We fly forest-fire watch, search and mapping jobs for public agencies, and hired aircraft are often away when we need them.
We want our own battery-electric hexacopter, built for us by a sheet-metal, machining and plastics shop.

1. **Class and volume:** 1,600 mm from motor to opposite motor; 60 aircraft a year.
2. **Lift:** 7 kg payload, take-off mass under 25 kg, and full thrust at least twice the loaded weight.
3. **Endurance:** hover for 0.8 h without payload and 20 minutes with 7 kg, each with 15% of the charge left.
4. **Batteries:** it must fly on the packs we already charge: 6S lithium polymer, 22.2 V, 22 Ah, 206 x 64 x 91 mm, 2.49 kg, with QS10 plugs. Crews change them without tools.
5. **Payload:** four M4 threads on a 100 mm square, at least 270 mm above the ground, with 12 V at 1.5 A and Ethernet beside them.
6. **Transport:** without tools, it packs down so that no piece is larger than a 750 mm cube. Nothing may go back together unnoticed in a way that leaves a rotor turning the wrong way.
7. **Landing:** a level touchdown at 1.5 m/s with full payload leaves nothing bent. So does one at 0.5 m/s while it still drifts forward over grass.
8. **Weather:** outdoor use, with rain showers.
9. **Stopping:** the pilot can cut motor power from the transmitter. A lost radio link or a broken wire must not cut it.
10. **Service:** the electronics can be reached with everything still plugged in.
11. **Shop limits:** there is no composite lay-up. The ageing oven takes only 6xxx aluminium.
12. **Cost:** aim for 5,000 dollars in parts and labour without batteries. The tooling budget covers two moulds.

---

**What the brief asks in newtons**

I budget 11 kg with batteries, so take-off is 18 kg, or 177 N. Each rotor holds 29 N in loaded hover. I size arms and drives for 69 N a rotor: 6 x 69 = 414 N, 2.3 times the loaded weight.

Empty hover takes an estimated 1,050 W. One pack holds 488 Wh. Even on the lighter aircraft, at 8.5 kg and about 715 W, it would last only 0.58 h, so there are two, with 977 Wh.

**Main choices**

| Question | Chosen | Loses, and why |
|---|---|---|
| Two packs | In series, 44.4 V; must change, see Stopping | In parallel, the 155 A peak becomes 310 A |
| What carries flight loads | Aluminium frame under a plastic fairing | A 49 x 1.5 mm polypropylene stub has a twelfth of the bending stiffness of a 40 x 0.6 mm aluminium tube |
| Arms | Plug in, held by a collar | Folded down, the 524 mm from joint to pod end is more than the 494 mm to the ground |
| Legs | Two sprung arches on pins | Four legs fixed to the belly put 365 N x 249 mm = 91 N m each into thin sheet |
| Motor power switch | Latching | A switch held on by a signal drops the aircraft when a wire breaks |

**Six discs on the circle**

Neighbouring motors stand 800 mm apart. Bought 711 mm propellers leave 89 mm between discs. Each pod leans 1 degree about its arm, so that thrust helps the motor's torque in yaw: 69 N x sin 1° x 0.8 m adds about 1 N m at full thrust.

**Rotor drive**

The drive is direct, without a reducer. A propeller's torque follows its thrust, so loaded hover needs 2.5 x 29/69 = 1.1 N m; the motor is rated at 1.6 and peaks at 2.5. At 100 rpm/V it could reach 4,440 rpm unloaded, above the 3,700 needed.

Two 6802 bearings carry the rotor. Thrust passes from bell to shaft, circlip, shim, lower bearing and base, then through a metal motor plate into the arm tube. The pod is only a cover. Its open floor lets air reach the speed controller and the windings.

**From arm to frame**

- The arm tube sees 69 N x 439 mm = 30 N m where it leaves its inner plug: 42 MPa in 6061-T6.
- The side spars see 69 N x 688 mm = 47 N m at the rails: 66 MPa in 7075-T6. They have no holes; leads leave by their open inner ends.
- Overloaded, the arm yields near 450 N and the spar near 525 N, so the replaceable part gives first.

The frame is a ladder of 1 mm folded 5052: two rails 222 mm apart and two pairs of cross walls. Each diagonal spar sits in two bonded seats, one on each wall of a pair. The side spars pass the rails and meet in a joiner.

**An arm that comes off in the hand**

A 36 mm spigot enters its socket by 39 mm. Two lands about 25 mm apart carry the bending, at about 1.3 kN each. An M48 x 1.5 collar pulls the flange home, and a plug pair in the bore connects as it goes in. A dowel lies on opposite sides for the two rotor directions, so a wrong-handed arm enters only upside down. The front arms are red, to show heading.

**Legs that spring**

At 1.5 m/s, 18 kg brings 20 J, and about 7 J more as the aircraft settles. The arches are 15 x 1.5 mm tube. I estimate that they take 32 J before they yield, after 40 mm of travel. The peak at 27 J is 365 N a leg: 365 x 249 / 196 mm³ = 464 MPa. 7075-T6 yields near 503 MPa; 6061-T6, at 276 MPa, would hold under a third of the energy. So 7075 it is. It is bent soft, and the solution treatment, quench and ageing are bought outside.

Fore and aft, the frame's own legs hold the undercarriage. Their outer cheeks widen into gussets that reach the outer walls.

**Packs, wiring and the stop**

The packs stand on edge before and behind the side spars, so they balance. The hatch lifts off by four captive finger catches, and straps hold the packs.

A 125 A fuse lies between the packs, and a 200 A solid-state switch before the distribution board. The switch changes only on command. The transmitter resets it by a coded message that bypasses the flight controller. One 5 V supply is fed from ahead of the switch, so the avionics stay alive. Arm leads run inside the tubes. The compass and satellite receiver stand on a mast, away from the battery currents.

**What 60 a year pays for**

The two moulds go to the large hollow shapes, body and pod. Flat parts need no dies, and the hatch and belly pan are printed. Apart from paint, the same made pieces serve all six arms.

| Pieces | Material | Process |
|---|---|---|
| Body | PP | hollow moulding, then routed; stubs moulded shut and cut open |
| Pods | PA6 | hollow moulding, then milled |
| Hatch, belly pan, radome | PA12 | nylon powder printing, painted; radome cap tapped |
| Rails, walls, floor plate | 5052-H32, 1 mm | laser-cut and folded, with room for each bend; the walls' top edges rounded by hand, since crews reach between them to the battery plugs |
| Decks, tray, belly and payload plates, clamp discs | 6061-T6, 1 to 2 mm | laser-cut flat; the belly and payload plates' edges rounded by hand, since crews reach past them to the payload |
| Spar seats | 6061-T6, 8 mm | laser-cut, bored |
| Spars, skids | 7075-T6 tube | sawn |
| Arm tubes | 6061-T6 tube | sawn, drilled in a jig |
| Struts | 7075-T6 tube | bent soft, solution-treated, quenched and aged, drilled |
| Sockets, spigots, collars, joiner, tees, mast, motor parts | 6061-T6 | turned, milled where needed |
| Strut clamps | 6061-T6 | milled |
| Motor shafts, catches | stainless 303 | turned |
| Bay liners, skid sleeves | foam | cut from sheet and hose |
| Distribution board | FR4, four layers | etched, assembled |

Propellers, stators, magnet rings, controllers, radios and connectors are bought.

**Building and opening it**

The ladder is screwed and bonded on the bench, and the body is lowered over it through a 245 x 304 mm belly opening. Spars go in dry from outside, and epoxy is injected from below. The body floats on foam, so it needs no fit on the frame.

Struts, belly plate, pan and floor plate form one undercarriage with the boards on it. With four bolts out it comes down 120 mm on looped leads, everything plugged in.

Bonded shut, the radome would keep the satellite receiver out of reach. So its cap lies on an O-ring, and four screws from below hold it, outside that ring. They are brass, since steel would disturb the compass.

**Check against the brief**

| Need | Verdict |
|---|---|
| 1,600 mm class | Met |
| 7 kg, under 25 kg | Met on budget at 18 kg; to be weighed, since a metal frame can run over |
| Thrust twice the weight | Not shown: 2.3 rests on the 69 N that I size for. The newly chosen drive must give at least 2 x 177 / 6 = 59 N a rotor on a stand, and more if the aircraft weighs over 18 kg. As drawn, it would be in bursts only: the 155 A peak is above the 125 A fuse |
| 0.8 h empty | Just missed on the estimate: 977 x 0.85 / 1,050 = 0.79 h, and less if the aircraft runs over 11 kg; to be tested. Hover must come down to 977 x 0.85 / 0.8 = 1,038 W with the thicker walls and heavier wiring aboard, by lighter parts elsewhere or better propellers tried on a stand |
| 20 min loaded | 23 min, with power rising as mass to the 1.5; to be tested |
| Our packs, no tools | Met; each bay is 222 x 73.5 mm |
| Payload mount | Met: 302 mm above ground, 12 V fused at 2 A, Ethernet |
| 750 mm cube, without tools | Met: 676 x 670 x 643 mm without arms; an arm is 564 x 711 mm with its propeller turned across |
| Wrong-handed arm | Met: the dowel lets it in only upside down, with its propeller below |
| 1.5 m/s touchdown | To be drop-tested; by calculation the struts have 8% in hand, but at an estimated 18 kg, which the changes named here will raise. Their size must first be worked out anew at the weighed mass, together with the drag below, since stiffer struts increase it |
| 0.5 m/s with drag | Missed by estimate: at a friction of 0.5, drag is about 320 N loaded. The legs should fold only near 640 N, but I expect corners of the sheet to yield from about 165 N; to be tested. Cross walls and their legs must be 2 mm thick, for at least 165 x 2 = 330 N; this adds weight, and bends, seats and screws must be laid out anew, since the spar holes leave only 3 mm to the outer walls' bends. That is only 3% above a drag that rests on a guessed friction, so the thicker walls must be tried in drifting landings at full load |
| Rain | To be tested, once motors and mast are sealed as below |
| Stopping | Cut-off, lost link and broken control wire: met in the circuit's logic, to be tested. Broken arm lead: it stops one rotor, and control on the other five isn't shown; it must be worked out with the flight controller's maker for full load. Broken battery lead: missed, since the packs are in series. They must go in parallel despite the 310 A, each with its own leads, fuse and a switch that lets no current back into the pack, so that one alone holds loaded hover at 1,050 W x (18/11)^1.5 = 2,200 W, and 2,200 W / 22.2 V = 99 A; the transmitter must open both switches, and drives, board, arm leads and arm plugs must be chosen anew |
| Service | Met: the boards come down with the undercarriage, and the radome's cap comes off the satellite receiver |
| Shop limits | Met: no made piece is laid up, and the struts' 7075 is heat-treated outside |
| Cost | Not costed; served by two moulds, die-free sheet, printed covers and one arm design. Parts and labour must be priced against the 5,000 dollars |

Weak spots, all still open:
- The fuse is the weakest link, and if it blows all six drives stop. Each pack's fuse must carry 155 A for good, and the flight controller must limit thrust when one pack is left.
- The pods are open below, and the motor bells above, so rain reaches windings and shielded bearings: the windings must be sealed with varnish, and the bearings need rubber seals.
- The mast's pin hole lies outside its O-ring, shut only by foot and washer. It must be filled with sealant.
- The arms' bending frequencies must be measured against the control loop and the rotor speed.

The model that follows doesn't have these changes yet. Please hold its release until hover power, the packs' wiring and fuses, the drives, the struts, the walls and the rain sealing are put right, control on five rotors is shown, and the cost is known.

design.py (build123d, millimetres) builds the pieces and their assembly, and ends with product, the parts list, where each made piece names the folder of its shop programs. Its other words: bodies: what moves as one, the first standing still; joins: how the copies of a body hold; joints: a tree, each at 0 in the pose drawn; after: joints that move first; holds_by: the pair that keeps a setting, or hand, or load; flexible: thin and springy; cables: drawn only; order: each copy with the way it comes from, and how far; show: about six seconds of the product at work; comes_out: pulls right out; in_place: wound, tied or threaded where it sits; yearly: how many are made in a year; spec: the ratings, loads, sizes and flows of such a product; drives: what moves each axis; tools: tool points with their payload; balances: it walks, flies, swims or balances. Part 1 of 4:

FILE: design.py
"""Industrial hexacopter of the 1,600 mm class. The nose points to -y; bearings count anticlockwise from +x."""

import functools
import math
from bisect import bisect
from itertools import accumulate

from build123d import *


# ---------------------------------------------------------------- layout
MOTOR_R = 800
ARM_Z = 494  # arm plane above the floor; body, hatch and pods are built about it
BEARINGS = (0, 60, 120, 180, 240, 300)
SPINS = (1, -1, 1, -1, 1, -1)  # 1: anticlockwise from above
CANT = 1  # each socket is rolled in its stub, so that the thrust adds to the yaw of the torque
BLADE_ANGLES = (89, 164, 18, 88, 154, 26)
FRONT = (4, 5)  # the two red arms
GLUE = 0.2  # bond line
LEAD_IN = 0.4
CLEAR = {3: 3.4, 4: 4.5, 6: 6.2, 10: 10.2, 16: 16.2}  # clearance holes
CLOSE = 3.1  # hole for an M3 screw that locates
PITCH = {2.5: 0.45, 3: 0.5, 4: 0.7, 6: 0.75, 10: 1, 12: 1, 16: 1, 48: 1.5}
SINK = {2.5: 5.8, 3: 6.9}  # countersinks for ISO 10642

# ---------------------------------------------------------------- body
WALL = 1.5
# y, half width, height above and depth below the widest line, fullness above and below, height of the ridge, droop of the widest line
HULL = (
    (-336, 6, 5, 5, 2, 2, 0, 24),
    (-334.5, 19, 13, 13, 2, 2, 0, 22),
    (-326, 43, 26, 29, 2, 2, 1, 16),
    (-306, 70, 33, 55, 2.1, 2, 5, 6),
    (-275, 95, 38, 84, 2.3, 2, 11, 0),
    (-238, 114, 46, 112, 2.8, 2.1, 16, 0),
    (-200, 128, 54, 149, 3.5, 2.4, 17, 0),
    (-150, 138, 59, 173, 4.8, 2.45, 17, 0),
    (-90, 144, 60, 187, 5.6, 2.3, 17, 0),
    (0, 147, 60, 192, 5.8, 2.25, 17, 0),
    (90, 145, 59, 187, 5.8, 2.3, 17, 0),
    (150, 142, 56, 175, 5.8, 2.4, 16, 0),
    (200, 134, 52, 151, 5, 2.3, 14, 0),
    (240, 117, 43, 114, 3.6, 2.2, 9, 0),
    (272, 90, 31, 78, 2.6, 2.1, 4, 0),
    (298, 48, 16, 38, 2, 2, 1, 0),
    (308, 19, 8, 14, 2, 2, 0, 0),
    (310, 6, 4, 6, 2, 2, 0, 0),
)
RIDGE_HALF = 28
BELLY, BELLY_EDGE_R = -153, 8  # the flat underside
# The swept fairing of a side stub, as HULL, from its root outward
WING = (
    (100, 122, 29, 56, 2, 2, 0, 0),
    (150, 92, 30, 47, 2.1, 2, 0, 0),
    (200, 62, 30, 38, 2.2, 2, 0, 0),
    (240, 39, 28, 29, 2.2, 2, 0, 0),
    (257, 29, 26, 26, 2, 2, 0, 0),
    (266, 19, 19, 19, 2, 2, 0, 0),
)
STUB_D, STUB_END, STUB_TRIM = 49, 312, 3  # moulded shut and so much longer, then cut open
FLARE_FROM, FLARE_TO, FLARE_R = 280, 175, 50  # the four diagonal stubs widen toward the hull
BLEND_R = 12
RADIAL_SCREW, RADIAL_CLEAR, RADIAL_ANGLES = 2.5, 2.7, (45, 135, 225, 315)
STUB_SCREW_R, ARM_SCREW_R = 297, 349
# The fairing has no fit on the frame. It floats on a foam seal in each stub; the stub screws seat on the socket, and their heads stand as pegs in wider holes
STUB_SEAL_FROM, STUB_SEAL_W, STUB_SEAL_T, STUB_FLOAT, STUB_PEG_HOLE = FLARE_FROM, 10, 4, 1.5, 6
PUCK_X, PUCK_PAD, PUCK_D, PUCK_H = 244, 30, 26, 8
PUCK_THREAD, PUCK_STUD, PUCK_BORE, COAX_D = 6, 5.5, 2, 1.4  # the lead leaves by the hollow stud
MAST_Y, MAST_PAD, MAST_PAD_D, MAST_HOLE = 195, 70, 29, 13
STOP_Y, STOP_PAD, STOP_PAD_D = 254, 53, 30  # on the tail, behind the mast, where the hand that shut the hatch finds it

# ---------------------------------------------------------------- belly pan
# The belly's opening passes the finished frame. The pan that shuts it belongs to the undercarriage, and floats in the opening on a foam seal round its skirt
BELLY_OPENING_W, BELLY_OPENING_L, BELLY_OPENING_R = 245, 304, 16
PAN_T, PAN_DROP, PAN_GAP, PAN_SKIRT_T, PAN_SKIRT_H, PAN_SEAL_T, PAN_SEAL_W = 1.2, 2, 2, 1.2, 10, 3, 8
PAN_RIM_W, PAN_RIM_H, PAN_PLAY = 3, 2.6, 0.5  # a rim round each strut clamp is bonded to the floor plate
PAN_Z = BELLY - PAN_DROP
PAN_FLOOR = PAN_Z + PAN_T

# ---------------------------------------------------------------- hatch
HATCH_W, HATCH_L, HATCH_R, HATCH_T, HATCH_RIM_T, HATCH_GAP = 236, 312, 80, 1.3, 1.6, 0.8
GASKET_T, GASKET_W, GASKET_INSET, GASKET_SQUEEZE = 3, 4, 3.5, 1  # soft foam tape
SKIRT_T, SKIRT_H, SKIRT_GAP, SKIRT_R, CROSS_RIB_H = 1, 21, 1.2, 30, 10  # these keep the hatch from bowing off its gasket between the catches
RECESS, RECESS_RAMP = HATCH_RIM_T + GASKET_T - GASKET_SQUEEZE, 1.8
CATCHES = ((83, -115), (78, 115), (-78, 115), (-83, -115))
CATCH_PAD, CATCH_PAD_D, CATCH_SEAT, CATCH_BOSS_D = 52, 14, 60, 13
OPENING_INSET, LUG_X, LUG_Y, OPENING_R = 8, 63, 107, 10  # passes a pack of 212 x 72 on either side of the spars
O_RING_CORD = 1.5
CATCH_HOLE, CATCH_RING_SEAT_D, CATCH_RING_SEAT = 4.8, 7.8, 1.15  # the ring seals the hole and keeps the catch from shaking loose
RIVET_NUT_D, RIVET_NUT_FLANGE_D, RIVET_NUT_FLANGE_T, RIVET_NUT_L, RIVET_NUT_THREAD_L = 6, 9, 1, 10, 4.5
CATCH_NECK_D, CATCH_COLLAR, RETAINER_D, RETAINER_T = 3.2, 1.5, 7, 0.6  # a DIN 6799 washer on the neck keeps the catch in the hatch, which is lifted by its catches
RETAINER_SEAT_D, RETAINER_SEAT = 7.4, 0.8
CATCH_THREAD, CATCH_L, CATCH_STEM_D, CATCH_STEM_H, CATCH_WING_D, CATCH_WING_W, CATCH_WING_H = 4, 18, 9, 9, 13.5, 9, 4

# ---------------------------------------------------------------- pod and propeller
POD_D, POD_TOP, POD_BOTTOM, POD_TOP_D, POD_BOTTOM_D, POD_EDGE_R, POD_RIM_R, POD_MOUTH_D, POD_WALL = 105, 33, -31, 97, 98, 7, 2.5, 92.5, 1.5
POD_VENT_D = 78  # the floor is open: air passes the speed controller and goes on through the motor
NECK_END, NECK_D, NECK_BORE, NECK_BORE_L, NECK_BLEND_R = 78, 42.6, 40.2, 33, 6  # from the motor axis
MAST_WASHER = (13, 24, 2.5)  # ISO 7089: bore, outside, thickness
MOTOR_Z = 6
PROP_D, PROP_HUB_D, PROP_HUB_T, PROP_PILOT, PROP_PCD = 711, 36, 7.5, 10, 23  # 28 x 9.2 inch, sold balanced; four M3 round a 10 mm pilot
# radius, leading and trailing edge from the blade's axis, height of the mid-chord, pitch angle, thickness
BLADE = (
    (7, 16, -16, 3.75, 0, 6),
    (22, 17, -16.5, 3.75, 0, 6.5),
    (36, 17.5, -18, 4, 6, 7),
    (52, 20, -27, 3.5, 16, 6.5),
    (72, 24, -41, 3, 20, 6),
    (98, 26, -45, 2.5, 19.5, 5.5),
    (135, 26, -40, 2.5, 16, 4.8),
    (180, 24, -34, 2.5, 12.5, 4),
    (230, 21, -28, 2.5, 10, 3.2),
    (280, 17, -22, 3, 8.5, 2.5),
    (320, 14, -18, 3, 7.5, 2),
    (343, 11, -15, 3, 7, 1.7),
    (352, 6, -13, 3, 7, 1.4),
    (PROP_D / 2, -2, -10, 3, 7, 0.9),
)

# ---------------------------------------------------------------- landing gear
# A strut is one arch from skid to skid. It is pinned in two clamps, so that all of it springs and no moment reaches the belly
STRUT_D, STRUT_WALL, STRUT_Y, STRUT_CROWN, STRUT_DROP = 15, 1.5, 92, 184, 12
STRUT_BENDS = ((33, 115), (44, 350))  # angle, radius
STRUT_Z = ARM_Z + BELLY - STRUT_DROP
SKID_D, SKID_WALL, SKID_L = 10, 1, 660
SLEEVE_D, SLEEVE_L = 20, 232
SLEEVE_BORE = SKID_D - 0.4  # stretched on
SKID_Z = SLEEVE_D / 2
TEE_D, TEE_WAIST_D, TEE_HEAD_D, TEE_TOP, TEE_SEAT, TEE_BOTTOM = 18, 14, 19, 32, 15, -7.5  # along the strut, from the skid's axis
TEE_SCREW_L = 8  # its cap head stands clear of the tee
STRUT_SLOPE = sum(angle for angle, _ in STRUT_BENDS)


def sin(degrees):
    return math.sin(math.radians(degrees))


def cos(degrees):
    return math.cos(math.radians(degrees))


def polar(radius, degrees):
    return radius * cos(degrees), radius * sin(degrees)


def strut_knee():
    """Where the strut's last bend ends: x, and z above the floor."""
    x, z, slope = STRUT_CROWN / 2, STRUT_Z, 0
    for angle, radius in STRUT_BENDS:
        x, z, slope = x + radius * (sin(slope + angle) - sin(slope)), z - radius * (cos(slope) - cos(slope + angle)), slope + angle
    return x, z


STRUT_SHIN = (strut_knee()[1] - SKID_Z) / sin(STRUT_SLOPE) - TEE_SEAT
SKID_X = strut_knee()[0] + (STRUT_SHIN + TEE_SEAT) * cos(STRUT_SLOPE)

# ---------------------------------------------------------------- antenna mast
MAST_D, MAST_H, MAST_THREAD, MAST_STUD = 16, 53, 12, 10
MAST_FOOT_D, MAST_FOOT_T, MAST_FLARE, MAST_FLARE_R = 24, 1, 17, 34
MAST_BORE, MAST_WIDE_BORE, MAST_WIDE_DEPTH, MAST_RELIEF_D, MAST_RELIEF = 8.8, 10.5, 50, 10.6, 2  # the bore passes a signal plug; an O-ring lies in the thread's relief
# The body's hole leads that ring in, greased, by a cone with rounded edges (ISO 3601-2), which the foot covers
MAST_LEAD_IN, MAST_LEAD_ANGLE, MAST_LEAD_EDGE_R = 0.8, 20, 0.2
MAST_MOUTH_D = MAST_HOLE + 2 * MAST_LEAD_IN * math.tan(math.radians(MAST_LEAD_ANGLE))
# The compass faces forward: a pin clocks the mast on the body, a flat the radome on the mast, and two pegs the receiver in the radome
MAST_PIN_D, MAST_PIN_L, MAST_PIN_Y, MAST_PIN_OUT, MAST_PIN_DEPTH, MAST_TIP_D, MAST_TIP, MAST_FLAT = 2, 6, 8.5, 1.4, 5.2, 13.5, 5, 6
RADOME_D, RADOME_H, RADOME_SEAM, RADOME_WALL, RADOME_EDGE_R, RADOME_BLEND_R = 74, 26, 11, 1.4, 10, 4
# The cap comes off, so that the receiver can be reached. Its screws stand outside the O-ring, and are brass for the compass's sake
RADOME_RIM_T, RADOME_RING_BORE, RADOME_RING_SEAT, RADOME_BOSS_D = 2.5, 57, (60.5, 56.5), 7.4
RADOME_SCREW_L, RADOME_SCREW_SEAT, RADOME_SCREW_SEAT_D, RADOME_TAP_DEPTH = 12, 4.5, 5, 6.5
RADOME_SCREWS = tuple(polar(33, angle) for angle in RADIAL_ANGLES)
GNSS_D, GNSS_H, GNSS_Z, GNSS_POST_R, GNSS_POST_D, GNSS_PEG_D, GNSS_PEG_H = 54, 13, MAST_TIP + RADOME_WALL, 22, 7, 3, 3
GNSS_POSTS, GNSS_PEGS = (90, 210, 330), (210, 330)

# Turned pieces are two lists of (diameter, z), outside and inside, both with z rising.
MAST_SHOULDER, MAST_TOP = MAST_H - RADOME_BLEND_R, MAST_H + MAST_TIP
MAST_OUTSIDE = (
    (MAST_THREAD - 1.4, -MAST_STUD), (MAST_THREAD, 0.7 - MAST_STUD), (MAST_THREAD, -MAST_RELIEF), (MAST_RELIEF_D, -MAST_RELIEF), (MAST_RELIEF_D, 0), (MAST_FOOT_D, 0), (MAST_FOOT_D, MAST_FOOT_T),
    (MAST_D, MAST_FLARE), (MAST_D, MAST_SHOULDER), (MAST_TIP_D, MAST_SHOULDER), (MAST_TIP_D, MAST_TOP - LEAD_IN), (MAST_TIP_D - 2 * LEAD_IN, MAST_TOP),
)
MAST_STEP = MAST_TOP - MAST_WIDE_DEPTH
MAST_INSIDE = ((MAST_BORE, -MAST_STUD), (MAST_BORE, MAST_STEP), (MAST_WIDE_BORE, MAST_STEP), (MAST_WIDE_BORE, MAST_TOP))
CATCH_TOP = CATCH_STEM_H + CATCH_WING_H
CATCH_THREAD_L = 5.5
CATCH_NECK = (CATCH_THREAD_L - CATCH_L, -CATCH_COLLAR)
CATCH_OUTSIDE = (
    (CATCH_THREAD - 1, -CATCH_L), (CATCH_THREAD, 0.5 - CATCH_L), (CATCH_THREAD, CATCH_NECK[0]), (CATCH_NECK_D, CATCH_NECK[0]), (CATCH_NECK_D, CATCH_NECK[1]), (CATCH_THREAD, CATCH_NECK[1]), (CATCH_THREAD, 0),
    (CATCH_STEM_D, 0), (CATCH_STEM_D, CATCH_STEM_H), (CATCH_WING_D, CATCH_STEM_H), (CATCH_WING_D, CATCH_TOP - 1), (CATCH_WING_D - 2, CATCH_TOP),
)
TEE_OUTSIDE = (
    (TEE_HEAD_D - 7, TEE_BOTTOM), (TEE_HEAD_D, TEE_BOTTOM + 3), (TEE_HEAD_D, 4), (TEE_WAIST_D, 8), (TEE_WAIST_D, TEE_SEAT - 5),
    (TEE_D, TEE_SEAT - 1), (TEE_D, TEE_TOP - LEAD_IN), (TEE_D - 2 * LEAD_IN, TEE_TOP),
)
TEE_BORE, TEE_EYE = STRUT_D + GLUE, SKID_D + GLUE
TEE_INSIDE = ((0, TEE_BOTTOM), (0, TEE_SEAT), (TEE_BORE, TEE_SEAT), (TEE_BORE, TEE_TOP - LEAD_IN), (TEE_BORE + 2 * LEAD_IN, TEE_TOP))

# ---------------------------------------------------------------- arm coupling and spars; all within collar and body
COUPLING_THREAD, SPIGOT_D, SPIGOT_PLAY, SPIGOT_L, SPIGOT_BORE = 48, 36, 0.04, 39, 34
# The arm's O-ring is stretched into a groove before the spigot's flange. The socket's mouth opens wider than the ring at 20 degrees, and its bore squeezes it by a fifth.
SEAL_GROOVE_D, SEAL_GROOVE_W, SEAL_LAND_D, SEAL_LAND, SEAL_LIP = 36.4, 2, 38.6, 1.7, 1
SEAL_BORE, SEAL_BORE_L, SEAL_MOUTH_D, SEAL_MOUTH_L = 38.8, 5, 40, 1.6
SEAL_GROOVE = (-SEAL_LAND - SEAL_GROOVE_W, -SEAL_LAND)
LOCK_RING_BORE, LOCK_GROOVE_D, LOCK_GROOVE_Z, LOCK_GROOVE_W = 38, 38.2, 4, 2  # an O-ring under the collar's lip keeps it from shaking loose
# A dowel in the socket's wall meets the slot in the spigot's nose 12 from home, 5 before the contacts touch.
# It stands on the left for an anticlockwise rotor and on the right for a clockwise one, so that the wrong arm will not go in upright.
DOWEL_D, DOWEL_HOLE, DOWEL_L, DOWEL_Z, KEYWAY_W, KEYWAY_L, KEYWAY_MOUTH, KEYWAY_FLOOR = 3, 2.98, 6, -12, 3.1, 16, 1, 14.6
INSERT_T, INSERT_FLANGE_T, INSERT_GAP, INSERT_NOSE_D, INSERT_NOSE, INSERT_SCREW_X, CONTACT_L, POLE_Y, SIGNAL_Z = 3, 1, 0.5, 22, 9, 14.6, 7, 5, 7
# Spars carry the arms' bending into the frame
# They are 7075 without a hole, and bear 530 N on a pod, where the plug-in arm yields at 455 N. The leads leave by their open inner ends.
SPAR_D, SPAR_WALL, SPAR_LAP = 40, 0.6, 21
GROMMET_HOLE, GROMMET_T, GROMMET_LIP = 20, 0.8, 1.5  # an arm's XT60 plug passes it
# The two side spars meet in a joiner, whose thick middle has the hole for their leads.
JOINER_D, JOINER_BORE, JOINER_GAP, JOINER_LAP = 42.4, 37.4, 26, 24
# The socket: z = 0 at the stub's end.
SOCKET_FACE, SOCKET_THREAD_FROM, SOCKET_NECK_D, SOCKET_NECK_FROM, SOCKET_LAND, SOCKET_TAIL_BORE, SOCKET_LIP_D, SOCKET_LIP_T = 16.5, 9.5, 38.6, -9.5, 18, 36.8, 24, 2.5
SOCKET_D, SOCKET_TAIL_D = STUB_D - 2 * WALL - 2 * STUB_FLOAT, SPAR_D - 2 * SPAR_WALL - 1.5 * GLUE
SOCKET_FLOOR = SOCKET_FACE - SPIGOT_L - INSERT_FLANGE_T - INSERT_GAP - INSERT_T
SOCKET_TAIL = -SOCKET_LAND - SPAR_LAP
SOCKET_OUTSIDE = (
    (SOCKET_TAIL_D - 2 * LEAD_IN, SOCKET_TAIL), (SOCKET_TAIL_D, SOCKET_TAIL + LEAD_IN), (SOCKET_TAIL_D, -SOCKET_LAND), (SOCKET_D - 2 * LEAD_IN, -SOCKET_LAND), (SOCKET_D, LEAD_IN - SOCKET_LAND),
    (SOCKET_D, SOCKET_NECK_FROM), (SOCKET_NECK_D, SOCKET_NECK_FROM), (SOCKET_NECK_D, SOCKET_THREAD_FROM), (COUPLING_THREAD, SOCKET_THREAD_FROM), (COUPLING_THREAD, SOCKET_FACE - 1), (COUPLING_THREAD - 2, SOCKET_FACE),
)
SOCKET_INSIDE = (
    (SOCKET_TAIL_BORE, SOCKET_TAIL), (SOCKET_TAIL_BORE, SOCKET_FLOOR - SOCKET_LIP_T), (SOCKET_LIP_D, SOCKET_FLOOR - SOCKET_LIP_T),
    (SOCKET_LIP_D, SOCKET_FLOOR), (SPIGOT_D, SOCKET_FLOOR), (SPIGOT_D, SOCKET_FACE - SEAL_BORE_L - (SEAL_BORE - SPIGOT_D) / 2),
    (SEAL_BORE, SOCKET_FACE - SEAL_BORE_L), (SEAL_BORE, SOCKET_FACE - SEAL_MOUTH_L), (SEAL_MOUTH_D, SOCKET_FACE),
)
SPAR_FROM, SPAR_END = JOINER_GAP / 2 + GLUE, STUB_END - SOCKET_LAND
SEAT_BORE, JOINER_END = SPAR_D + 2 * GLUE, JOINER_GAP / 2 + JOINER_LAP
JOINER_OUTSIDE = ((JOINER_D, -JOINER_END), (JOINER_D, JOINER_END))
JOINER_MOUTH = ((JOINER_BORE, JOINER_GAP / 2), (SEAT_BORE, JOINER_GAP / 2), (SEAT_BORE, JOINER_END - LEAD_IN), (SEAT_BORE + 2 * LEAD_IN, JOINER_END))
JOINER_INSIDE = (*((d, -z) for d, z in JOINER_MOUTH[::-1]), *JOINER_MOUTH)
JOINT_R = STUB_END + SOCKET_FACE
TUBE_D, TUBE_WALL = 40, 0.6
# Spigot and motor plate each have a plug that is bonded into the tube, with a thick band for four screws that lie flush.
PLUG_D, PLUG_BORE, BAND_BORE, BAND_W = TUBE_D - 2 * TUBE_WALL - 1.5 * GLUE, 36.7, 32, 6
ARM_SCREW_TOP = (TUBE_D - SINK[RADIAL_SCREW] + 2.24 * RADIAL_SCREW) / 2
# The spigot: z = 0 at the socket's face. Its nose is barrelled and relieved behind, so that it does not wedge when it enters askew.
FLANGE_D, FLANGE_T, TUBE_STOP, SPIGOT_END = 45.5, 3, 7, 33
NOSE_TIP_D, NOSE_TAPER, NOSE_LAND, NOSE_RELIEF_D, ROOT_LAND = 35, 3, 2, 35.4, 13
SPIGOT_FIT_D, SPIGOT_SCREW_Z = SPIGOT_D - SPIGOT_PLAY, ARM_SCREW_R - JOINT_R
SPIGOT_BAND = (SPIGOT_SCREW_Z - BAND_W / 2, SPIGOT_SCREW_Z + BAND_W / 2)
SPIGOT_OUTSIDE = (
    (NOSE_TIP_D, -SPIGOT_L), (SPIGOT_FIT_D, NOSE_TAPER - SPIGOT_L), (SPIGOT_FIT_D, NOSE_TAPER + NOSE_LAND - SPIGOT_L), (NOSE_RELIEF_D, 2 * NOSE_TAPER + NOSE_LAND - SPIGOT_L),
    (NOSE_RELIEF_D, -ROOT_LAND - NOSE_TAPER), (SPIGOT_FIT_D, -ROOT_LAND), (SPIGOT_FIT_D, SEAL_GROOVE[0] - SEAL_LIP), (SEAL_LAND_D - 2 * LEAD_IN, SEAL_GROOVE[0] - SEAL_LIP),
    (SEAL_LAND_D, SEAL_GROOVE[0] - SEAL_LIP + LEAD_IN), (SEAL_LAND_D, SEAL_GROOVE[0]), (SEAL_GROOVE_D, SEAL_GROOVE[0]), (SEAL_GROOVE_D, SEAL_GROOVE[1]), (SEAL_LAND_D, SEAL_GROOVE[1]),
    (SEAL_LAND_D, 0), (FLANGE_D, 0), (FLANGE_D, FLANGE_T), (TUBE_D, FLANGE_T),
    (TUBE_D, LOCK_GROOVE_Z), (LOCK_GROOVE_D, LOCK_GROOVE_Z), (LOCK_GROOVE_D, LOCK_GROOVE_Z + LOCK_GROOVE_W), (TUBE_D, LOCK_GROOVE_Z + LOCK_GROOVE_W), (TUBE_D, TUBE_STOP),
    (PLUG_D, TUBE_STOP), (PLUG_D, SPIGOT_END - LEAD_IN), (PLUG_D - 2 * LEAD_IN, SPIGOT_END),
)
SPIGOT_INSIDE = (
    (SPIGOT_BORE, -SPIGOT_L), (SPIGOT_BORE, TUBE_STOP + 2), (PLUG_BORE, TUBE_STOP + 2), (PLUG_BORE, SPIGOT_BAND[0]), (BAND_BORE, SPIGOT_BAND[0]),
    (BAND_BORE, SPIGOT_BAND[1]), (PLUG_BORE, SPIGOT_BAND[1]), (PLUG_BORE, SPIGOT_END),
)
# The motor plate, turned about the arm's axis with x = 0 under the motor: the plug, a root wall that stops the tube, and a channel whose back carries the motor
PLATE_FROM, PLATE_STOP, PLATE_ROOT, PLATE_TO, PLATE_ROOT_D = -70, -48.5, -46, 17, 39.6
PLATE_W, PLATE_T, PLATE_CHEEK, PLATE_BOTTOM, PLATE_CORNER, PLATE_ROOT_R, PLATE_HOLE = 34, 3, 1.5, -9.5, 2.6, 5.2, 20
PLATE_LEAD_HOLE, PLATE_LEAD_Z, PLATE_BOSS_D, PLATE_TAP_DEPTH, PLATE_WINDOW_X = 12, -11.5, 6, 6, -28
BUSH_BORE, BUSH_D = 10, 13.4  # a grommet in the leads' hole
PLATE_SCREW_X = PLATE_FROM + BAND_W / 2
PLATE_OUTSIDE = ((PLUG_D - 2 * LEAD_IN, PLATE_FROM), (PLUG_D, PLATE_FROM + LEAD_IN), (PLUG_D, PLATE_STOP), (PLATE_ROOT_D, PLATE_STOP), (PLATE_ROOT_D, PLATE_ROOT))
PLATE_INSIDE = ((BAND_BORE, PLATE_FROM), (BAND_BORE, PLATE_FROM + BAND_W), (PLUG_BORE, PLATE_FROM + BAND_W), (PLUG_BORE, PLATE_STOP), (0, PLATE_STOP), (0, PLATE_ROOT))
TUBE_FROM = JOINT_R + TUBE_STOP
TUBE_L = MOTOR_R + PLATE_STOP - TUBE_FROM
TUBE_SCREWS = (ARM_SCREW_R, MOTOR_R + PLATE_SCREW_X)
# The collar: z = 0 at its mouth.
COLLAR_D, COLLAR_L, COLLAR_LIP, COLLAR_SKIRT, COLLAR_THREAD_TO, COLLAR_SKIRT_BORE, COLLAR_RELIEF_D, COLLAR_LIP_D = 54, 22, 3.5, 8, 15, 50.6, 48.6, 40.6
FLUTES, FLUTE_D, FLUTE_DEPTH, FLUTE_L = 20, 6, 0.8, 17
COLLAR_R = JOINT_R + FLANGE_T + COLLAR_LIP - COLLAR_L
COLLAR_OUTSIDE = ((COLLAR_D - 1, 0), (COLLAR_D, 0.5), (COLLAR_D, COLLAR_L - 1.2), (COLLAR_D - 2.4, COLLAR_L))
COLLAR_INSIDE = (
    (COLLAR_SKIRT_BORE + 2 * LEAD_IN, 0), (COLLAR_SKIRT_BORE, LEAD_IN), (COLLAR_SKIRT_BORE, COLLAR_SKIRT), (COUPLING_THREAD, COLLAR_SKIRT), (COUPLING_THREAD, COLLAR_THREAD_TO), (COLLAR_RELIEF_D, COLLAR_THREAD_TO),
    (COLLAR_RELIEF_D, COLLAR_L - COLLAR_LIP), (COLLAR_LIP_D + 2 * LEAD_IN, COLLAR_L - COLLAR_LIP), (COLLAR_LIP_D, COLLAR_L - COLLAR_LIP + LEAD_IN), (COLLAR_LIP_D, COLLAR_L),
)

# ---------------------------------------------------------------- motor, z = 0 on the motor plate; all under the bell
BEARING_BORE, BEARING_D, BEARING_W, BEARING_INNER_D, BEARING_SHIELD_D = 15, 24, 5, 17.9, 21.6  # 6802-2Z, ISO 15
LOWER_BEARING_Z, UPPER_BEARING_Z = 4, 15
SEAT_D, JOURNAL_D = BEARING_D + 0.02, BEARING_BORE + 0.01  # H7, the ring bonded because warm aluminium lets a press fit go; k6
BASE_H, BASE_FOOT_D, BASE_HUB_D, BASE_SHOULDER_D, BASE_SHOULDER_Z, BASE_LAND_D = UPPER_BEARING_Z + BEARING_W, 39, 28, 59, 6.5, 21.8
BASE_PCD, BASE_SPOKE, BASE_SPOKE_TOP, BASE_RIM_D, BASE_CORNER_R, BASE_TAP_DEPTH = 32, 6.5, 11, 53, 3.2, 7
STATOR_D, STATOR_BORE, STATOR_Z, STATOR_H, SLOTS, COIL_FROM, COIL_TO, COIL_W, COIL_END = 81, 56, 8.5, 8, 36, 31, 38.8, 4.6, 2.8
STATOR_TOP = STATOR_Z + STATOR_H
BASE_OUTSIDE = (
    (BASE_FOOT_D, 0), (BASE_FOOT_D, BASE_SHOULDER_Z), (BASE_SHOULDER_D, BASE_SHOULDER_Z), (BASE_SHOULDER_D, STATOR_Z), (STATOR_BORE - 0.06, STATOR_Z), (STATOR_BORE - 0.06, STATOR_TOP - LEAD_IN),
    (STATOR_BORE - 2 * LEAD_IN, STATOR_TOP), (BASE_HUB_D - 0.5, STATOR_TOP), (BASE_HUB_D - 0.5, BASE_H),
)
BASE_INSIDE = (
    (SEAT_D + 2 * LEAD_IN, 0), (SEAT_D, LEAD_IN), (SEAT_D, LOWER_BEARING_Z + BEARING_W), (BASE_LAND_D, LOWER_BEARING_Z + BEARING_W),
    (BASE_LAND_D, UPPER_BEARING_Z), (SEAT_D, UPPER_BEARING_Z), (SEAT_D, BASE_H - LEAD_IN), (SEAT_D + 2 * LEAD_IN, BASE_H),
)
BELL_D, BELL_TOP, BELL_WEB, BELL_SEAT, BELL_HUB_D, BELL_BOSS_D, BELL_SKIRT_D, BELL_RELIEF = 88, 27, 3, 31, 30, 19.5, 82.6, 1
SPOKES, SPOKE_W, SPOKE_SWEEP, WINDOW_FROM, WINDOW_TO, WINDOW_CORNER_R = 12, 2.6, 12, 17.5, 40.5, 1.7
RING_BORE, RING_Z, RING_TOP, MAGNETS, MAGNET_W, AIR_GAP = 85.4, 6.5, 22, 42, 5, 0.4
SHAFT_HEAD_D, SHAFT_HEAD_T, SHAFT_PILOT, SHAFT_END, SHAFT_BORE, SHAFT_STEP, SHAFT_VENT, SHAFT_PRESS = 17.4, 1.5, 5, 0.8, 12.5, 28, 8, 0.04
# A spacer joins the inner rings. It is of the base's alloy and is ground 0.01 under the measured shoulder between the outer rings, which preloads the pair lightly
SPACER_BORE, SPACER_L = BEARING_BORE + 0.1, UPPER_BEARING_Z - LOWER_BEARING_Z - BEARING_W
SHIM_D, SHIM_T = 18, 0.5  # no wider than the inner ring; its thickness is picked to fill the gap to the circlip
CIRCLIP_GROOVE_D, CIRCLIP_GROOVE_W, CIRCLIP_T, CIRCLIP_LUG, CIRCLIP_BACK, CIRCLIP_GAP, CIRCLIP_HOLE = 14.3, 1.1, 1, 3.6, 2.2, 3.3, 1.7  # DIN 471
CIRCLIP_Z = LOWER_BEARING_Z - SHIM_T - CIRCLIP_T
BELL_BORE = BEARING_BORE  # reamed H7
PRESS_D, PRESS_FROM = BELL_BORE + SHAFT_PRESS, BASE_H + 0.5
BELL_OUTSIDE = ((RING_BORE - 2 * LEAD_IN, BASE_H), (RING_BORE - 0.06, BASE_H + LEAD_IN), (RING_BORE - 0.06, RING_TOP), (BELL_D, RING_TOP), (BELL_D, BELL_TOP - 1), (BELL_D - 2, BELL_TOP), (BELL_HUB_D, BELL_TOP), (BELL_HUB_D, BELL_SEAT))
BELL_INSIDE = ((BELL_BORE, BASE_H), (BELL_BORE, BELL_SEAT - SHAFT_HEAD_T - LEAD_IN), (BELL_BORE + 2 * LEAD_IN, BELL_SEAT - SHAFT_HEAD_T), (SHAFT_HEAD_D + 0.4, BELL_SEAT - SHAFT_HEAD_T), (SHAFT_HEAD_D + 0.4, BELL_SEAT))
PILOT_D = PROP_PILOT - 0.05
SHAFT_OUTSIDE = (
    (JOURNAL_D - 2 * LEAD_IN, SHAFT_END), (JOURNAL_D, SHAFT_END + LEAD_IN), (JOURNAL_D, CIRCLIP_Z), (CIRCLIP_GROOVE_D, CIRCLIP_Z), (CIRCLIP_GROOVE_D, CIRCLIP_Z + CIRCLIP_GROOVE_W), (JOURNAL_D, CIRCLIP_Z + CIRCLIP_GROOVE_W),
    (JOURNAL_D, PRESS_FROM), (PRESS_D, PRESS_FROM), (PRESS_D, BELL_SEAT - SHAFT_HEAD_T), (SHAFT_HEAD_D, BELL_SEAT - SHAFT_HEAD_T), (SHAFT_HEAD_D, BELL_SEAT - 0.2), (PILOT_D, BELL_SEAT - 0.2), (PILOT_D, BELL_SEAT + SHAFT_PILOT - LEAD_IN), (PILOT_D - 2 * LEAD_IN, BELL_SEAT + SHAFT_PILOT),
)
SHAFT_INSIDE = ((SHAFT_BORE, SHAFT_END), (SHAFT_BORE, SHAFT_STEP), (SHAFT_VENT, SHAFT_STEP), (SHAFT_VENT, BELL_SEAT + SHAFT_PILOT))
DISC_D, DISC_T, DISC_HOLE = 32, 2, 4.5
ESC_L, ESC_W, ESC_H, ESC_EAR_Y, ESC_EAR_W, ESC_EAR_T, ESC_LEAD_Z = 64, 36, 17, 13.5, 7, 2, -4

# ---------------------------------------------------------------- inside the body, z from the arm plane
# Two rails and two pairs of cross walls are screwed and bonded into a ladder on the bench, with mandrels through the seats. The inner walls stand on the strut clamps.
THIN, THICK, BEND_R, FLANGE, WINDOW_R = 1, 1.5, 1.2, 7, 4
BEND = BEND_R + THIN  # from the start of a bend to the flange's outer face
DECK_Z, FLOOR_PLATE_Z = -72, PAN_FLOOR + PAN_RIM_H + GLUE
FRAME_X, FRAME_TOP, FRAME_BOTTOM = 111, 30, -44  # the rails' inner faces, and the walls' top and bottom
WALL_Y = (102, 141)  # the middle of the inner and of the outer wall
TAB_L, TAB_H, TAB_SCREW, LIP_SCREW_X = 12, 66, 6.5, (-80, -25, 25, 80)  # a screw stands TAB_SCREW from its bend
TAB_SCREW_Z = (19, -33)  # driven from outside the rails, into clinch nuts in the tabs
SHELF_L, LIP_X = WALL_Y[1] - WALL_Y[0] - THIN - BEND_R - BEND, 88
LEG_W, LEG_FLANGE, FOOT_L = 18, 5, 15
# A leg's outer cheek widens into a gusset, which holds the undercarriage fore and aft. Its tab is screwed and bonded to a lug of the outer wall, beside the shelf
GUSSET_H, GUSSET_R, GUSSET_TAB_H, LUG_RELIEF = 62, 30, 12, 2
GUSSET_TAB_Z = FRAME_BOTTOM - BEND - GUSSET_TAB_H / 2
SKEW = 90 - BEARINGS[1]  # a stub spar meets the walls so far from square
STUB_SPAR_FROM = (WALL_Y[0] + THIN / 2 + GLUE) / cos(SKEW)  # its mitre stops on the inner wall, which also clocks it
# A spar goes into its seats dry, and the jig holds its socket true. Each seat's edges are sealed with a fillet;
# epoxy is then injected from the open belly into the lower port, and runs round the groove until it shows at the upper one.
SEAT_T, SEAT_WALL, SEAT_EAR_D, SEAT_LEAD_IN, SEAT_GROOVE_D, SEAT_GROOVE_W, PORT_D = 8, 2.2, 7, 0.6, 42, 2.5, 2
SEAT_STRETCH, SKEW_SEAT_SCREWS, SQUARE_SEAT_SCREWS = 9, (42, 39), (35, 35)  # a skew seat is longer than it is high
SPAR_HOLE, HOLE_STRETCH = SPAR_D + 1, 7.5
INNER_WINDOWS, OUTER_WINDOWS, SHELF_WINDOWS = (0, 0, 1, 1, 46), (54, 0, 2, 1, 46), (114, 0, 2, 1, 50, 24)  # pitch in x and y, count in x and y, size
RAIL_END, RAIL_LEDGE, RAIL_LEDGE_END = WALL_Y[1] - 2, 17, 93
RAIL_WINDOWS = (((28, 20), (93, 20), (28, -54)), ((101, 17), (101, -44), (86, -62), (33, -62)), ((18, -31), (18, -62), (-18, -62), (-18, -31)))  # and their mirror images
# One pack stands on edge behind the spars and one before them, each on its deck. A deck's y runs outward from the pack's middle.
PACK_W, PACK_L, PACK_H, PACK_Y, PACK_EDGE_R = 64, 206, 91, 59, 4
# A bay is 222 long and 73.5 wide between foam, for a pack of 210 x 70 or one that has swollen. Screw heads and leads lie sunk in the wall's liner.
LINER_T, LINER_W, LINER_HOLE, LINER_CHANNEL, WRAP_T, WRAP_W = 6, 208, 9, 18, 2, 50
STRAP_W, STRAP_T, STRAP_X, PAD_X, PAD_W, PAD_L, PAD_T = 20, 1.2, 75, 83, 30, 40, 5
LOOP_W, LOOP_SPAN, LOOP_RISE = 15, 48, 22  # a pack is lifted out by its loop
DECK_L, DECK_W = 212, PACK_W + 2
DECK_HOLES = tuple((x, y) for x in (100, -100) for y in (-26, 26))
DECK_SCREWS = tuple((way * x, way * (PACK_Y + y)) for way in (1, -1) for x, y in DECK_HOLES)
DECK_WINDOWS = (((-56, 26), (-6, 26), (-56, -20)), ((-50, -26), (50, -26), (0, 21)), ((56, 26), (6, 26), (56, -20)))
PACK_Z = DECK_Z + THIN + PAD_T
PACK_PLUG_W, PACK_PLUG_T, PACK_PLUG_POLE, PACK_PLUG_H, PACK_LEAD = 33, 17, 8, 30, (18, 14)  # QS10; where the leads leave the pack
PACK_SOCKET_UP, PACK_SOCKET_DOWN, PACK_SOCKET_EARS, PACK_SOCKET_EAR_T = 15, 15, 42, 4
FUSE_BOX, FUSE_STUDS, SWITCH_BOX, SWITCH_STUDS, SWITCH_PORTS, FUSE_X = (22, 56, 18), 30, (24, 60, 18), 44, ((0, 9), (0, 0), (0, -9)), 73  # MIDI fuse; the main switch lies opposite
EAR_PITCH, EAR_W, EAR_T = 70, 10, 2  # both are screwed to the floor plate, which takes the switch's heat
CLINCH = {3: (4.2, 6.3, 1.5), 4: (5.4, 7.9, 2)}  # clinch nuts: hole, body, height
STANDOFF_D, STANDOFF_H = CLINCH[3][0], 10
FLOOR_X, FLOOR_Y, FLOOR_TONGUE_W, FLOOR_TONGUE_Y, FLOOR_FLANGE, FLOOR_FLANGE_Y = 85, 98, 18, 120, 5, 96
BOARD_W, BOARD_L, BOARD_T, BOARD_Y, BOARD_R, BOARD_HOLE = 110, 92, 1.6, 50, 4, 3.2
BOARD_HOLES = tuple((x, y) for x in (50, -50) for y in (41, -41))
BOARD_Z = FLOOR_PLATE_Z + STANDOFF_H
OUTLETS = ((47, -3), (47, 21), (-47, 21), (-47, -3), (-47, -27), (47, -27))  # on the board, arm by arm
OUTLET_L, OUTLET_W, OUTLET_H, OUTLET_PLUG_H, OUTLET_PITCH, OUTLET_HOLE = 15.8, 8.2, 8, 16, 7.2, 4.5  # XT60
SUPPLY_PADS = ((12, 39.5), (12, 25.5), (-12, 39.5), (-12, 25.5))  # two for plus and two for minus: M5 terminals for ring lugs, 85 A each
BOARD_SOCKETS = ((14, -41), (-14, -41), (30, 41), (34, -41), (-38, -40))  # 5 V A, 5 V B, 12 V, the packs' mid-point, the feed from ahead of the main switch
TRAY_W, TRAY_L, TRAY_Y = 116, 90, -51
# Four hollow silicone balls, buttoned into floor plate and tray round the tray's centre of mass. With its 140 g they ring at 13 to 27 Hz; the blades pass at 63 to 123 Hz.
DAMPER_D, DAMPER_H, DAMPER_WALL, DAMPER_NECK_D, DAMPER_BORE, DAMPER_FLANGE_D, DAMPER_FLANGE_T = 14, 11, 0.7, 7, 5, 9, 1.5
DAMPERS = tuple((x, TRAY_Y + y) for x in (48, -28) for y in (38, -38))
TRAY_Z = FLOOR_PLATE_Z + THIN + DAMPER_H
AUTOPILOT, RADIO, RECEIVER, RADIO_X = (44, 84, 16), (28, 62, 16), (22, 42, 11), 42
PLUG, PLUG_DEPTH, PLUG_GRIP = (7.5, 4, 7), 4, 0.03
# the autopilot's sockets: six rotors, two supplies, satellite receiver, radio, control receiver, main switch, payload
PORTS = ((15, -26), (15, -18), (-15, -18), (-15, -26), (-15, -34), (15, -34), (14, 36), (-14, 36), (-14, 22), (15, 10), (-15, 10), (15, -2), (14, 22))
RADIO_PORTS, RECEIVER_PORTS = ((0, 10), (0, 18)), ((0, 10), (0, -10))  # each to the autopilot; then to the payload and to the main switch
# Windows that lighten the sheets: pitch in x and y, count in x and y, width and length
FLOOR_WINDOWS, TRAY_WINDOWS = ((0, 2 * TRAY_Y, 1, 2, 124, 62), (0, 0, 1, 1, 76, 10)), (RADIO_X, 32, 3, 2, 20, 26)
PAYLOAD_SOCKETS, VENT_Y, GLAND_L, MOUNT_TAP = ((-22, 128), (22, 128)), -128, 10, 5  # power, data
STOP_THREAD, STOP_HEAD_D, STOP_HEAD_H, STOP_THREAD_L, STOP_DEPTH, STOP_TAB_L, STOP_KNOB_D, STOP_TRAVEL = 16, 18, 2, 15, 26, 7, 12, 2.5

# ---------------------------------------------------------------- under the belly
# A clamp is a fork over the strut. It passes through the pan, so that its bolts squeeze only metal
# The four inner bolts make one undercarriage of struts, belly plate, pan and floor plate, with all the electronics on it. The four outer ones hang it on the frame's feet.
CLAMP_X, CLAMP_H, CLAMP_W, CLAMP_ROOF, CLAMP_PLAY, CLAMP_BOLT_Y, CLAMP_PIN_D, CLAMP_PIN_L = 76, 24, 8, 4, 0.2, 19, 4, 32
CLAMP_PIN_Z = BELLY - STRUT_DROP - FLOOR_PLATE_Z
CLAMP_BOLTS = tuple((x, y + dy) for x in (CLAMP_X, -CLAMP_X) for y in (STRUT_Y, -STRUT_Y) for dy in (CLAMP_BOLT_Y, -CLAMP_BOLT_Y))
CLAMP_SPOTS = tuple((x, y) for y in (STRUT_Y, -STRUT_Y) for x in (CLAMP_X, -CLAMP_X))
BELLY_PLATE_W, BELLY_PLATE_L, BELLY_PLATE_Z = 212, 236, FLOOR_PLATE_Z - CLAMP_H - THICK
ISOLATOR_D, ISOLATOR_H, ISOLATOR_STUD = 15, 10, 8
ISOLATORS = tuple((x, y) for x in (68, -68) for y in (58, -58))

# Four M4 on a 100 square, in stand-offs that are higher than the screws' heads
PAYLOAD_SQUARE, PAYLOAD_BAR, PAYLOAD_EAR, PAYLOAD_STANDOFF_D, PAYLOAD_STANDOFF_H, PAYLOAD_Z = 100, 12, 24, 7.1, 5, BELLY_PLATE_Z - ISOLATOR_H - THICK
PAYLOAD_SEAT_D = PAYLOAD_STANDOFF_D - 0.03
PAYLOAD_HOLES = tuple((math.copysign(PAYLOAD_SQUARE / 2, x), math.copysign(PAYLOAD_SQUARE / 2, y)) for x, y in ISOLATORS)
BELLY_WINDOWS, PLATE_CORNER_R = ((0, 0, 1, 1, 124, 108), (0, BELLY_PLATE_L, 1, 2, 130, 106), (174, 0, 2, 1, 26, 96), (185, 2 * STRUT_Y, 2, 2, 15, 40)), 7  # as FLOOR_WINDOWS

FLOOR_BOLTS = tuple((x, y) for x, y in CLAMP_BOLTS if abs(y) < STRUT_Y)
FOOT_BOLTS = tuple(bolt for bolt in CLAMP_BOLTS if bolt not in FLOOR_BOLTS)
STANDOFFS = tuple((x, BOARD_Y + y) for x, y in BOARD_HOLES)
EAR_SCREWS = tuple((x, y / 2) for x in (FUSE_X, -FUSE_X) for y in (EAR_PITCH, -EAR_PITCH))
TAB_SCREWS = tuple((end * (y + way * (THIN / 2 + BEND_R + TAB_SCREW)), z) for y, way in zip(WALL_Y, (1, -1)) for end in (1, -1) for z in TAB_SCREW_Z)  # along a rail: the inner walls', then the outer walls'
GUSSET_TAB_X = CLAMP_X + LEG_W / 2 + BEND + BEND_R  # where the tab leaves its bend
GUSSET_SCREWS = tuple((side * (GUSSET_TAB_X + TAB_SCREW), GUSSET_TAB_Z) for side in (1, -1))
# x, y, diameter, and the height of the pad
TOP_HOLES = (
    (0, MAST_Y, MAST_HOLE, MAST_PAD), (0, MAST_Y + MAST_PIN_Y, MAST_PIN_D + 0.1, MAST_PAD), *((x, y, RIVET_NUT_D, CATCH_PAD) for x, y in CATCHES),
    *((x, 0, CLEAR[PUCK_THREAD], PUCK_PAD) for x in (PUCK_X, -PUCK_X)), (0, STOP_Y, CLEAR[STOP_THREAD], STOP_PAD),
)
PAN_GLANDS = (*PAYLOAD_SOCKETS, (0, VENT_Y))

# ---------------------------------------------------------------- looms
# Each lead from the undercarriage to frame or hull lies in a loop under the decks, so that the undercarriage can be let down by SERVICE_DROP with everything plugged in.
SERVICE_DROP, LOOP_STEP, RISER_GAP, JOINER_RISER, COAX_RISER, TWIN_LEADS = 120, 4, 3.1, 3, (124, -32), (2.6, -2.6)
# A loop's level, and the x, y that it goes round: for a side, a rear and a front arm on the left; mirrored on the right
POWER_ROUTES = ((-93, (50, -25), (40, -55)), (-87, (75, 15), (90, 50)), (-100, (80, 40), (90, 10)))
SIGNAL_ROUTES = ((-78, (70, -75), (35, -35)), (-96, (85, -15)), (-109, (40, -45), (75, -40)))
POWER_LOOPS, SIGNAL_LOOPS = ([routes[n] for n in (0, 1, 1, 0, 2, 2)] for routes in (POWER_ROUTES, SIGNAL_ROUTES))

# ================================================================ sculpted skins
LOW = (Align.CENTER, Align.CENTER, Align.MIN)
HIGH = (Align.CENTER, Align.CENTER, Align.MAX)


def between(keys, rows, key):
    """The row at key, on curves that pass through the given rows and never overshoot them."""
    rates = [[(v - u) / (k1 - k0) for u, v in zip(a, b)] for a, b, k0, k1 in zip(rows, rows[1:], keys, keys[1:])]
    slopes = [rates[0], *([2 * p * q / (p + q) if p * q > 0 else 0 for p, q in zip(a, b)] for a, b in zip(rates, rates[1:])), rates[-1]]
    k = min(max(bisect(keys, key) - 1, 0), len(keys) - 2)
    h = keys[k + 1] - keys[k]
    t = (key - keys[k]) / h
    return [(1 + 2 * t) * (1 - t) ** 2 * a + t * (1 - t) ** 2 * h * p + t * t * (3 - 2 * t) * b + t * t * (t - 1) * h * q for a, b, p, q in zip(rows[k], rows[k + 1], slopes[k], slopes[k + 1])]


def girth(row, count):
    """Evenly spaced points round one section, from the keel: two superellipses that meet at the widest line, with the ridge on top."""
    y, half, above, below, full_above, full_below, ridge, droop = row
    fine = []
    for k in range(361):
        c, s = cos(k / 2 - 90), sin(k / 2 - 90)
        n = full_above if s > 0 else full_below
        r = (abs(c) ** n + abs(s) ** n) ** (-1 / n)
        x = half * r * c
        fine.append(Vector(x, y, r * s * (above + ridge / (1 + (x / RIDGE_HALF) ** 2) ** 1.5 if s > 0 else below) - droop))
    run = [0, *accumulate((b - a).length for a, b in zip(fine, fine[1:]))]
    spots = [(min(bisect(run, s := run[-1] * k / count) - 1, 359), s) for k in range(count + 1)]
    side = [fine[i] + (fine[i + 1] - fine[i]) * ((s - run[i]) / (run[i + 1] - run[i])) for i, s in spots]
    return side + [Vector(-p.X, p.Y, p.Z) for p in side[-2:0:-1]]


@functools.cache
def net(rows, stations, count):
    """The skin's points with their outward normals, section by section."""
    keys = [0, *accumulate(math.hypot(b[0] - a[0], (b[1] - a[1] + b[3] - a[3]) / 2) for a, b in zip(rows, rows[1:]))]
    sections = []
    for i in range(stations):
        before, here, after = (girth(between(keys, rows, keys[-1] * i / (stations - 1) + step), count) for step in (-0.5, 0, 0.5))
        sections.append([(p, (after[k] - before[k]).cross(here[(k + 1) % len(here)] - here[k - 1]).normalized()) for k, p in enumerate(here)])
    return sections


@functools.cache
def skin(rows, inset, stations=36, count=28):
    """A smooth solid along Y through rows, inset from its outside."""
    wires = []
    for i, section in enumerate(net(rows, stations, count)):
        points = [p - normal * inset for p, normal in section]
        if i in (0, stations - 1):
            end = sum(p.Y for p in points) / len(points)
            points = [Vector(p.X, end, p.Z) for p in points]
        wires.append(Wire([Edge.make_spline(points, periodic=True, parameters=list(range(len(points) + 1)))]))
    return Solid.make_loft(wires)


def side_stub(inset):
    """Along +Y: the swept fairing, its round end and the antenna's pad."""
    with BuildPart() as stub:
        add(skin(WING, inset, 12, 16))
        with Locations(Location((0, STUB_END + STUB_TRIM - inset, 0), (90, 0, -90))):
            Cylinder(STUB_D / 2 - inset, STUB_END + STUB_TRIM - PUCK_X, align=LOW)
        with Locations((0, PUCK_X, PUCK_PAD - inset)):
            Cone(PUCK_D / 2 + 2 - inset, PUCK_D / 2 + 0.5 - inset, 12, align=HIGH)
    return stub.part


def diagonal_stub(inset):
    """Along +Y: round at its end, flaring into the hull."""
    with BuildPart() as stub:
        with BuildSketch(Plane.YZ):
            with BuildLine():
                flare = TangentArc((FLARE_FROM, inset - STUB_D / 2), (FLARE_TO, inset - FLARE_R), tangent=(-1, 0))
                Polyline(flare @ 1, (FLARE_TO, 0), (STUB_END + STUB_TRIM - inset, 0), (STUB_END + STUB_TRIM - inset, inset - STUB_D / 2), flare @ 0)
            make_face()
        revolve(axis=Axis.Y)
    return stub.part


def hatch_outline(grow):
    with BuildSketch() as outline:
        RectangleRounded(HATCH_W + 2 * grow, HATCH_L + 2 * grow, HATCH_R + grow)
    return outline.sketch


def under_hatch(grow):
    """All that lies over the arm plane within the hatch's outline."""
    with BuildPart() as prism:
        extrude(hatch_outline(grow), amount=2 * MAST_PAD)
    return prism.part


def recess(inset):
    """The step that sinks the hatch flush, eased by a ramp, with a flat pad for each catch."""
    with BuildPart() as step:
        add(under_hatch(HATCH_GAP + 2.6 * inset) - skin(HULL, RECESS + inset))
        chamfer(step.faces().filter_by(GeomType.BSPLINE)[0].edges(), RECESS_RAMP + 2.2 * inset)
        with Locations(*[(x, y, CATCH_PAD - inset) for x, y in CATCHES]):
            Cone(CATCH_PAD_D / 2 + inset / 2, CATCH_PAD_D / 2 + 5 + inset / 2, 10, align=LOW)
    return step.part


@functools.cache
def hull_form(inset):
    """The hull with its flat belly."""
    with BuildPart() as form:
        add(skin(HULL, inset))
        split(bisect_by=Plane.XY.offset(BELLY + inset), keep=Keep.TOP)
        fillet(form.faces().filter_by(Plane.XY).sort_by(Axis.Z)[0].edges(), BELLY_EDGE_R - inset)
    return form.part


@functools.cache
def body_form(inset):
    """The closed body as it leaves the mould: its outside at inset 0, the room inside at inset WALL."""
    with BuildPart() as form:
        add(hull_form(inset))
        add([Rot(0, 0, bearing - 90) * (diagonal_stub if bearing % 180 else side_stub)(inset) for bearing in BEARINGS])
        hull = form.faces().sort_by(SortBy.AREA)[-1]
        fillet([edge for root in hull.inner_wires() for edge in root.edges() if edge.center().Z > BELLY / 2], BLEND_R + inset)
        with Locations((0, MAST_Y, MAST_PAD - inset)):
            Cone(MAST_PAD_D / 2 + 14 - inset / 2, MAST_PAD_D / 2 - inset / 2, 24, align=HIGH)
        with Locations((0, STOP_Y, STOP_PAD - inset)):
            Cone(STOP_PAD_D / 2 + 14 - inset * 2 / 3, STOP_PAD_D / 2 - inset * 2 / 3, 30, align=HIGH)
        add(recess(inset), mode=Mode.SUBTRACT)
    return form.part


def opening_outline():
    with BuildSketch() as outline:
        Rectangle(HATCH_W, 2 * LUG_Y)
        Rectangle(2 * LUG_X, HATCH_L)
        add(hatch_outline(-OPENING_INSET), mode=Mode.INTERSECT)
        fillet([v for v in outline.vertices() if abs(v.X) > LUG_X - 1 and abs(v.Y) > LUG_Y - 1], OPENING_R)
    return outline.sketch


def belly_outline(grow):
    with BuildSketch() as outline:
        RectangleRounded(BELLY_OPENING_W + 2 * grow, BELLY_OPENING_L + 2 * grow, BELLY_OPENING_R + grow)
    return outline.sketch


def over_pan(grow):
    """All that lies under the decks within the belly's opening."""
    with BuildPart() as prism:
        extrude(Pos(0, 0, DECK_Z) * belly_outline(grow), amount=BELLY)
    return prism.part


def hatch_ribs():
    """A skirt that hangs just within the opening, between the catches, and a rib across it."""
    with BuildPart() as ribs:
        with BuildSketch():
            for inset, mode in ((SKIRT_GAP, Mode.ADD), (SKIRT_GAP + SKIRT_T, Mode.SUBTRACT)):
                RectangleRounded(HATCH_W - 2 * (OPENING_INSET + inset), 2 * (LUG_Y - inset), SKIRT_R - inset, mode=mode)
        extrude(amount=2 * MAST_PAD)
        add(Pos(0, 0, -SKIRT_H) * skin(HULL, HATCH_T), mode=Mode.SUBTRACT)
        add(Box(HATCH_W - 2 * (OPENING_INSET + SKIRT_GAP) - SKIRT_T, SKIRT_T, 2 * MAST_PAD, align=LOW, mode=Mode.PRIVATE) - Pos(0, 0, -CROSS_RIB_H) * skin(HULL, HATCH_T))
    return ribs.part


def radial(radius, angle):
    """On an arm along +X: Z points out of the tube at that radius from the centre, so many degrees round from the top."""
    return Pos(radius, 0, 0) * Rot(angle, 0, 0)


@functools.cache
def make_body():
    with BuildPart() as body:
        add(body_form(0))
        add(body_form(WALL), mode=Mode.SUBTRACT)
        extrude(opening_outline(), amount=2 * MAST_PAD, mode=Mode.SUBTRACT)
        add(over_pan(0), mode=Mode.SUBTRACT)
        with Locations(*[Rot(0, 0, bearing) * Pos(STUB_END, 0, 0) * Rot(0, 90, 0) for bearing in BEARINGS]):
            Cylinder(STUB_D, 2 * STUB_TRIM, align=LOW, mode=Mode.SUBTRACT)
        with Locations(*[Rot(0, 0, bearing) * radial(STUB_SCREW_R, angle + spin * CANT) for bearing, spin in zip(BEARINGS, SPINS) for angle in RADIAL_ANGLES]):
            Cylinder(STUB_PEG_HOLE / 2, STUB_D, align=LOW, mode=Mode.SUBTRACT)
        for x, y, d, _ in TOP_HOLES:
            with Locations((x, y, 0)):
                Cylinder(d / 2, 2 * MAST_PAD, align=LOW, mode=Mode.SUBTRACT)
        with Locations((0, MAST_Y, MAST_PAD)):
            Cone(MAST_HOLE / 2, MAST_MOUTH_D / 2, MAST_LEAD_IN, align=HIGH, mode=Mode.SUBTRACT)
        fillet(body.edges(Select.LAST).filter_by(GeomType.CIRCLE), MAST_LEAD_EDGE_R)
    return body.part


def make_belly_pan():
    """The hull's own shape, a little lower, with an upright skirt for the seal."""
    with BuildPart() as pan:
        add(Pos(0, 0, -PAN_DROP) * hull_form(0) & over_pan(-PAN_GAP))
        add(Pos(0, 0, -PAN_DROP) * hull_form(PAN_T) & over_pan(-PAN_GAP - PAN_SKIRT_T), mode=Mode.SUBTRACT)
        add(Pos(0, 0, PAN_SKIRT_H - PAN_DROP) * hull_form(0), mode=Mode.SUBTRACT)
        extrude([Pos(x, y, PAN_FLOOR - PAN_T / 2) * clamp_outline(PAN_PLAY + PAN_RIM_W).face() for x, y in CLAMP_SPOTS], amount=PAN_T / 2 + PAN_RIM_H)
        extrude([Pos(x, y, PAN_FLOOR) * clamp_outline(PAN_PLAY).face() for x, y in CLAMP_SPOTS], amount=PAN_SKIRT_H, both=True, mode=Mode.SUBTRACT)
        with Locations(*[(x, y, PAN_Z) for x, y in PAN_GLANDS]):
            Cylinder((CLEAR[10] + GLUE) / 2, 4 * PAN_T, mode=Mode.SUBTRACT)
    return pan.part


def make_pan_seal():
    with BuildPart() as seal:
        add(Pos(0, 0, -PAN_DROP) * hull_form(0) & (over_pan(PAN_SEAL_T - PAN_GAP) - over_pan(-PAN_GAP)))
        add(Pos(0, 0, PAN_SEAL_W - PAN_DROP) * hull_form(0), mode=Mode.SUBTRACT)
    return seal.part
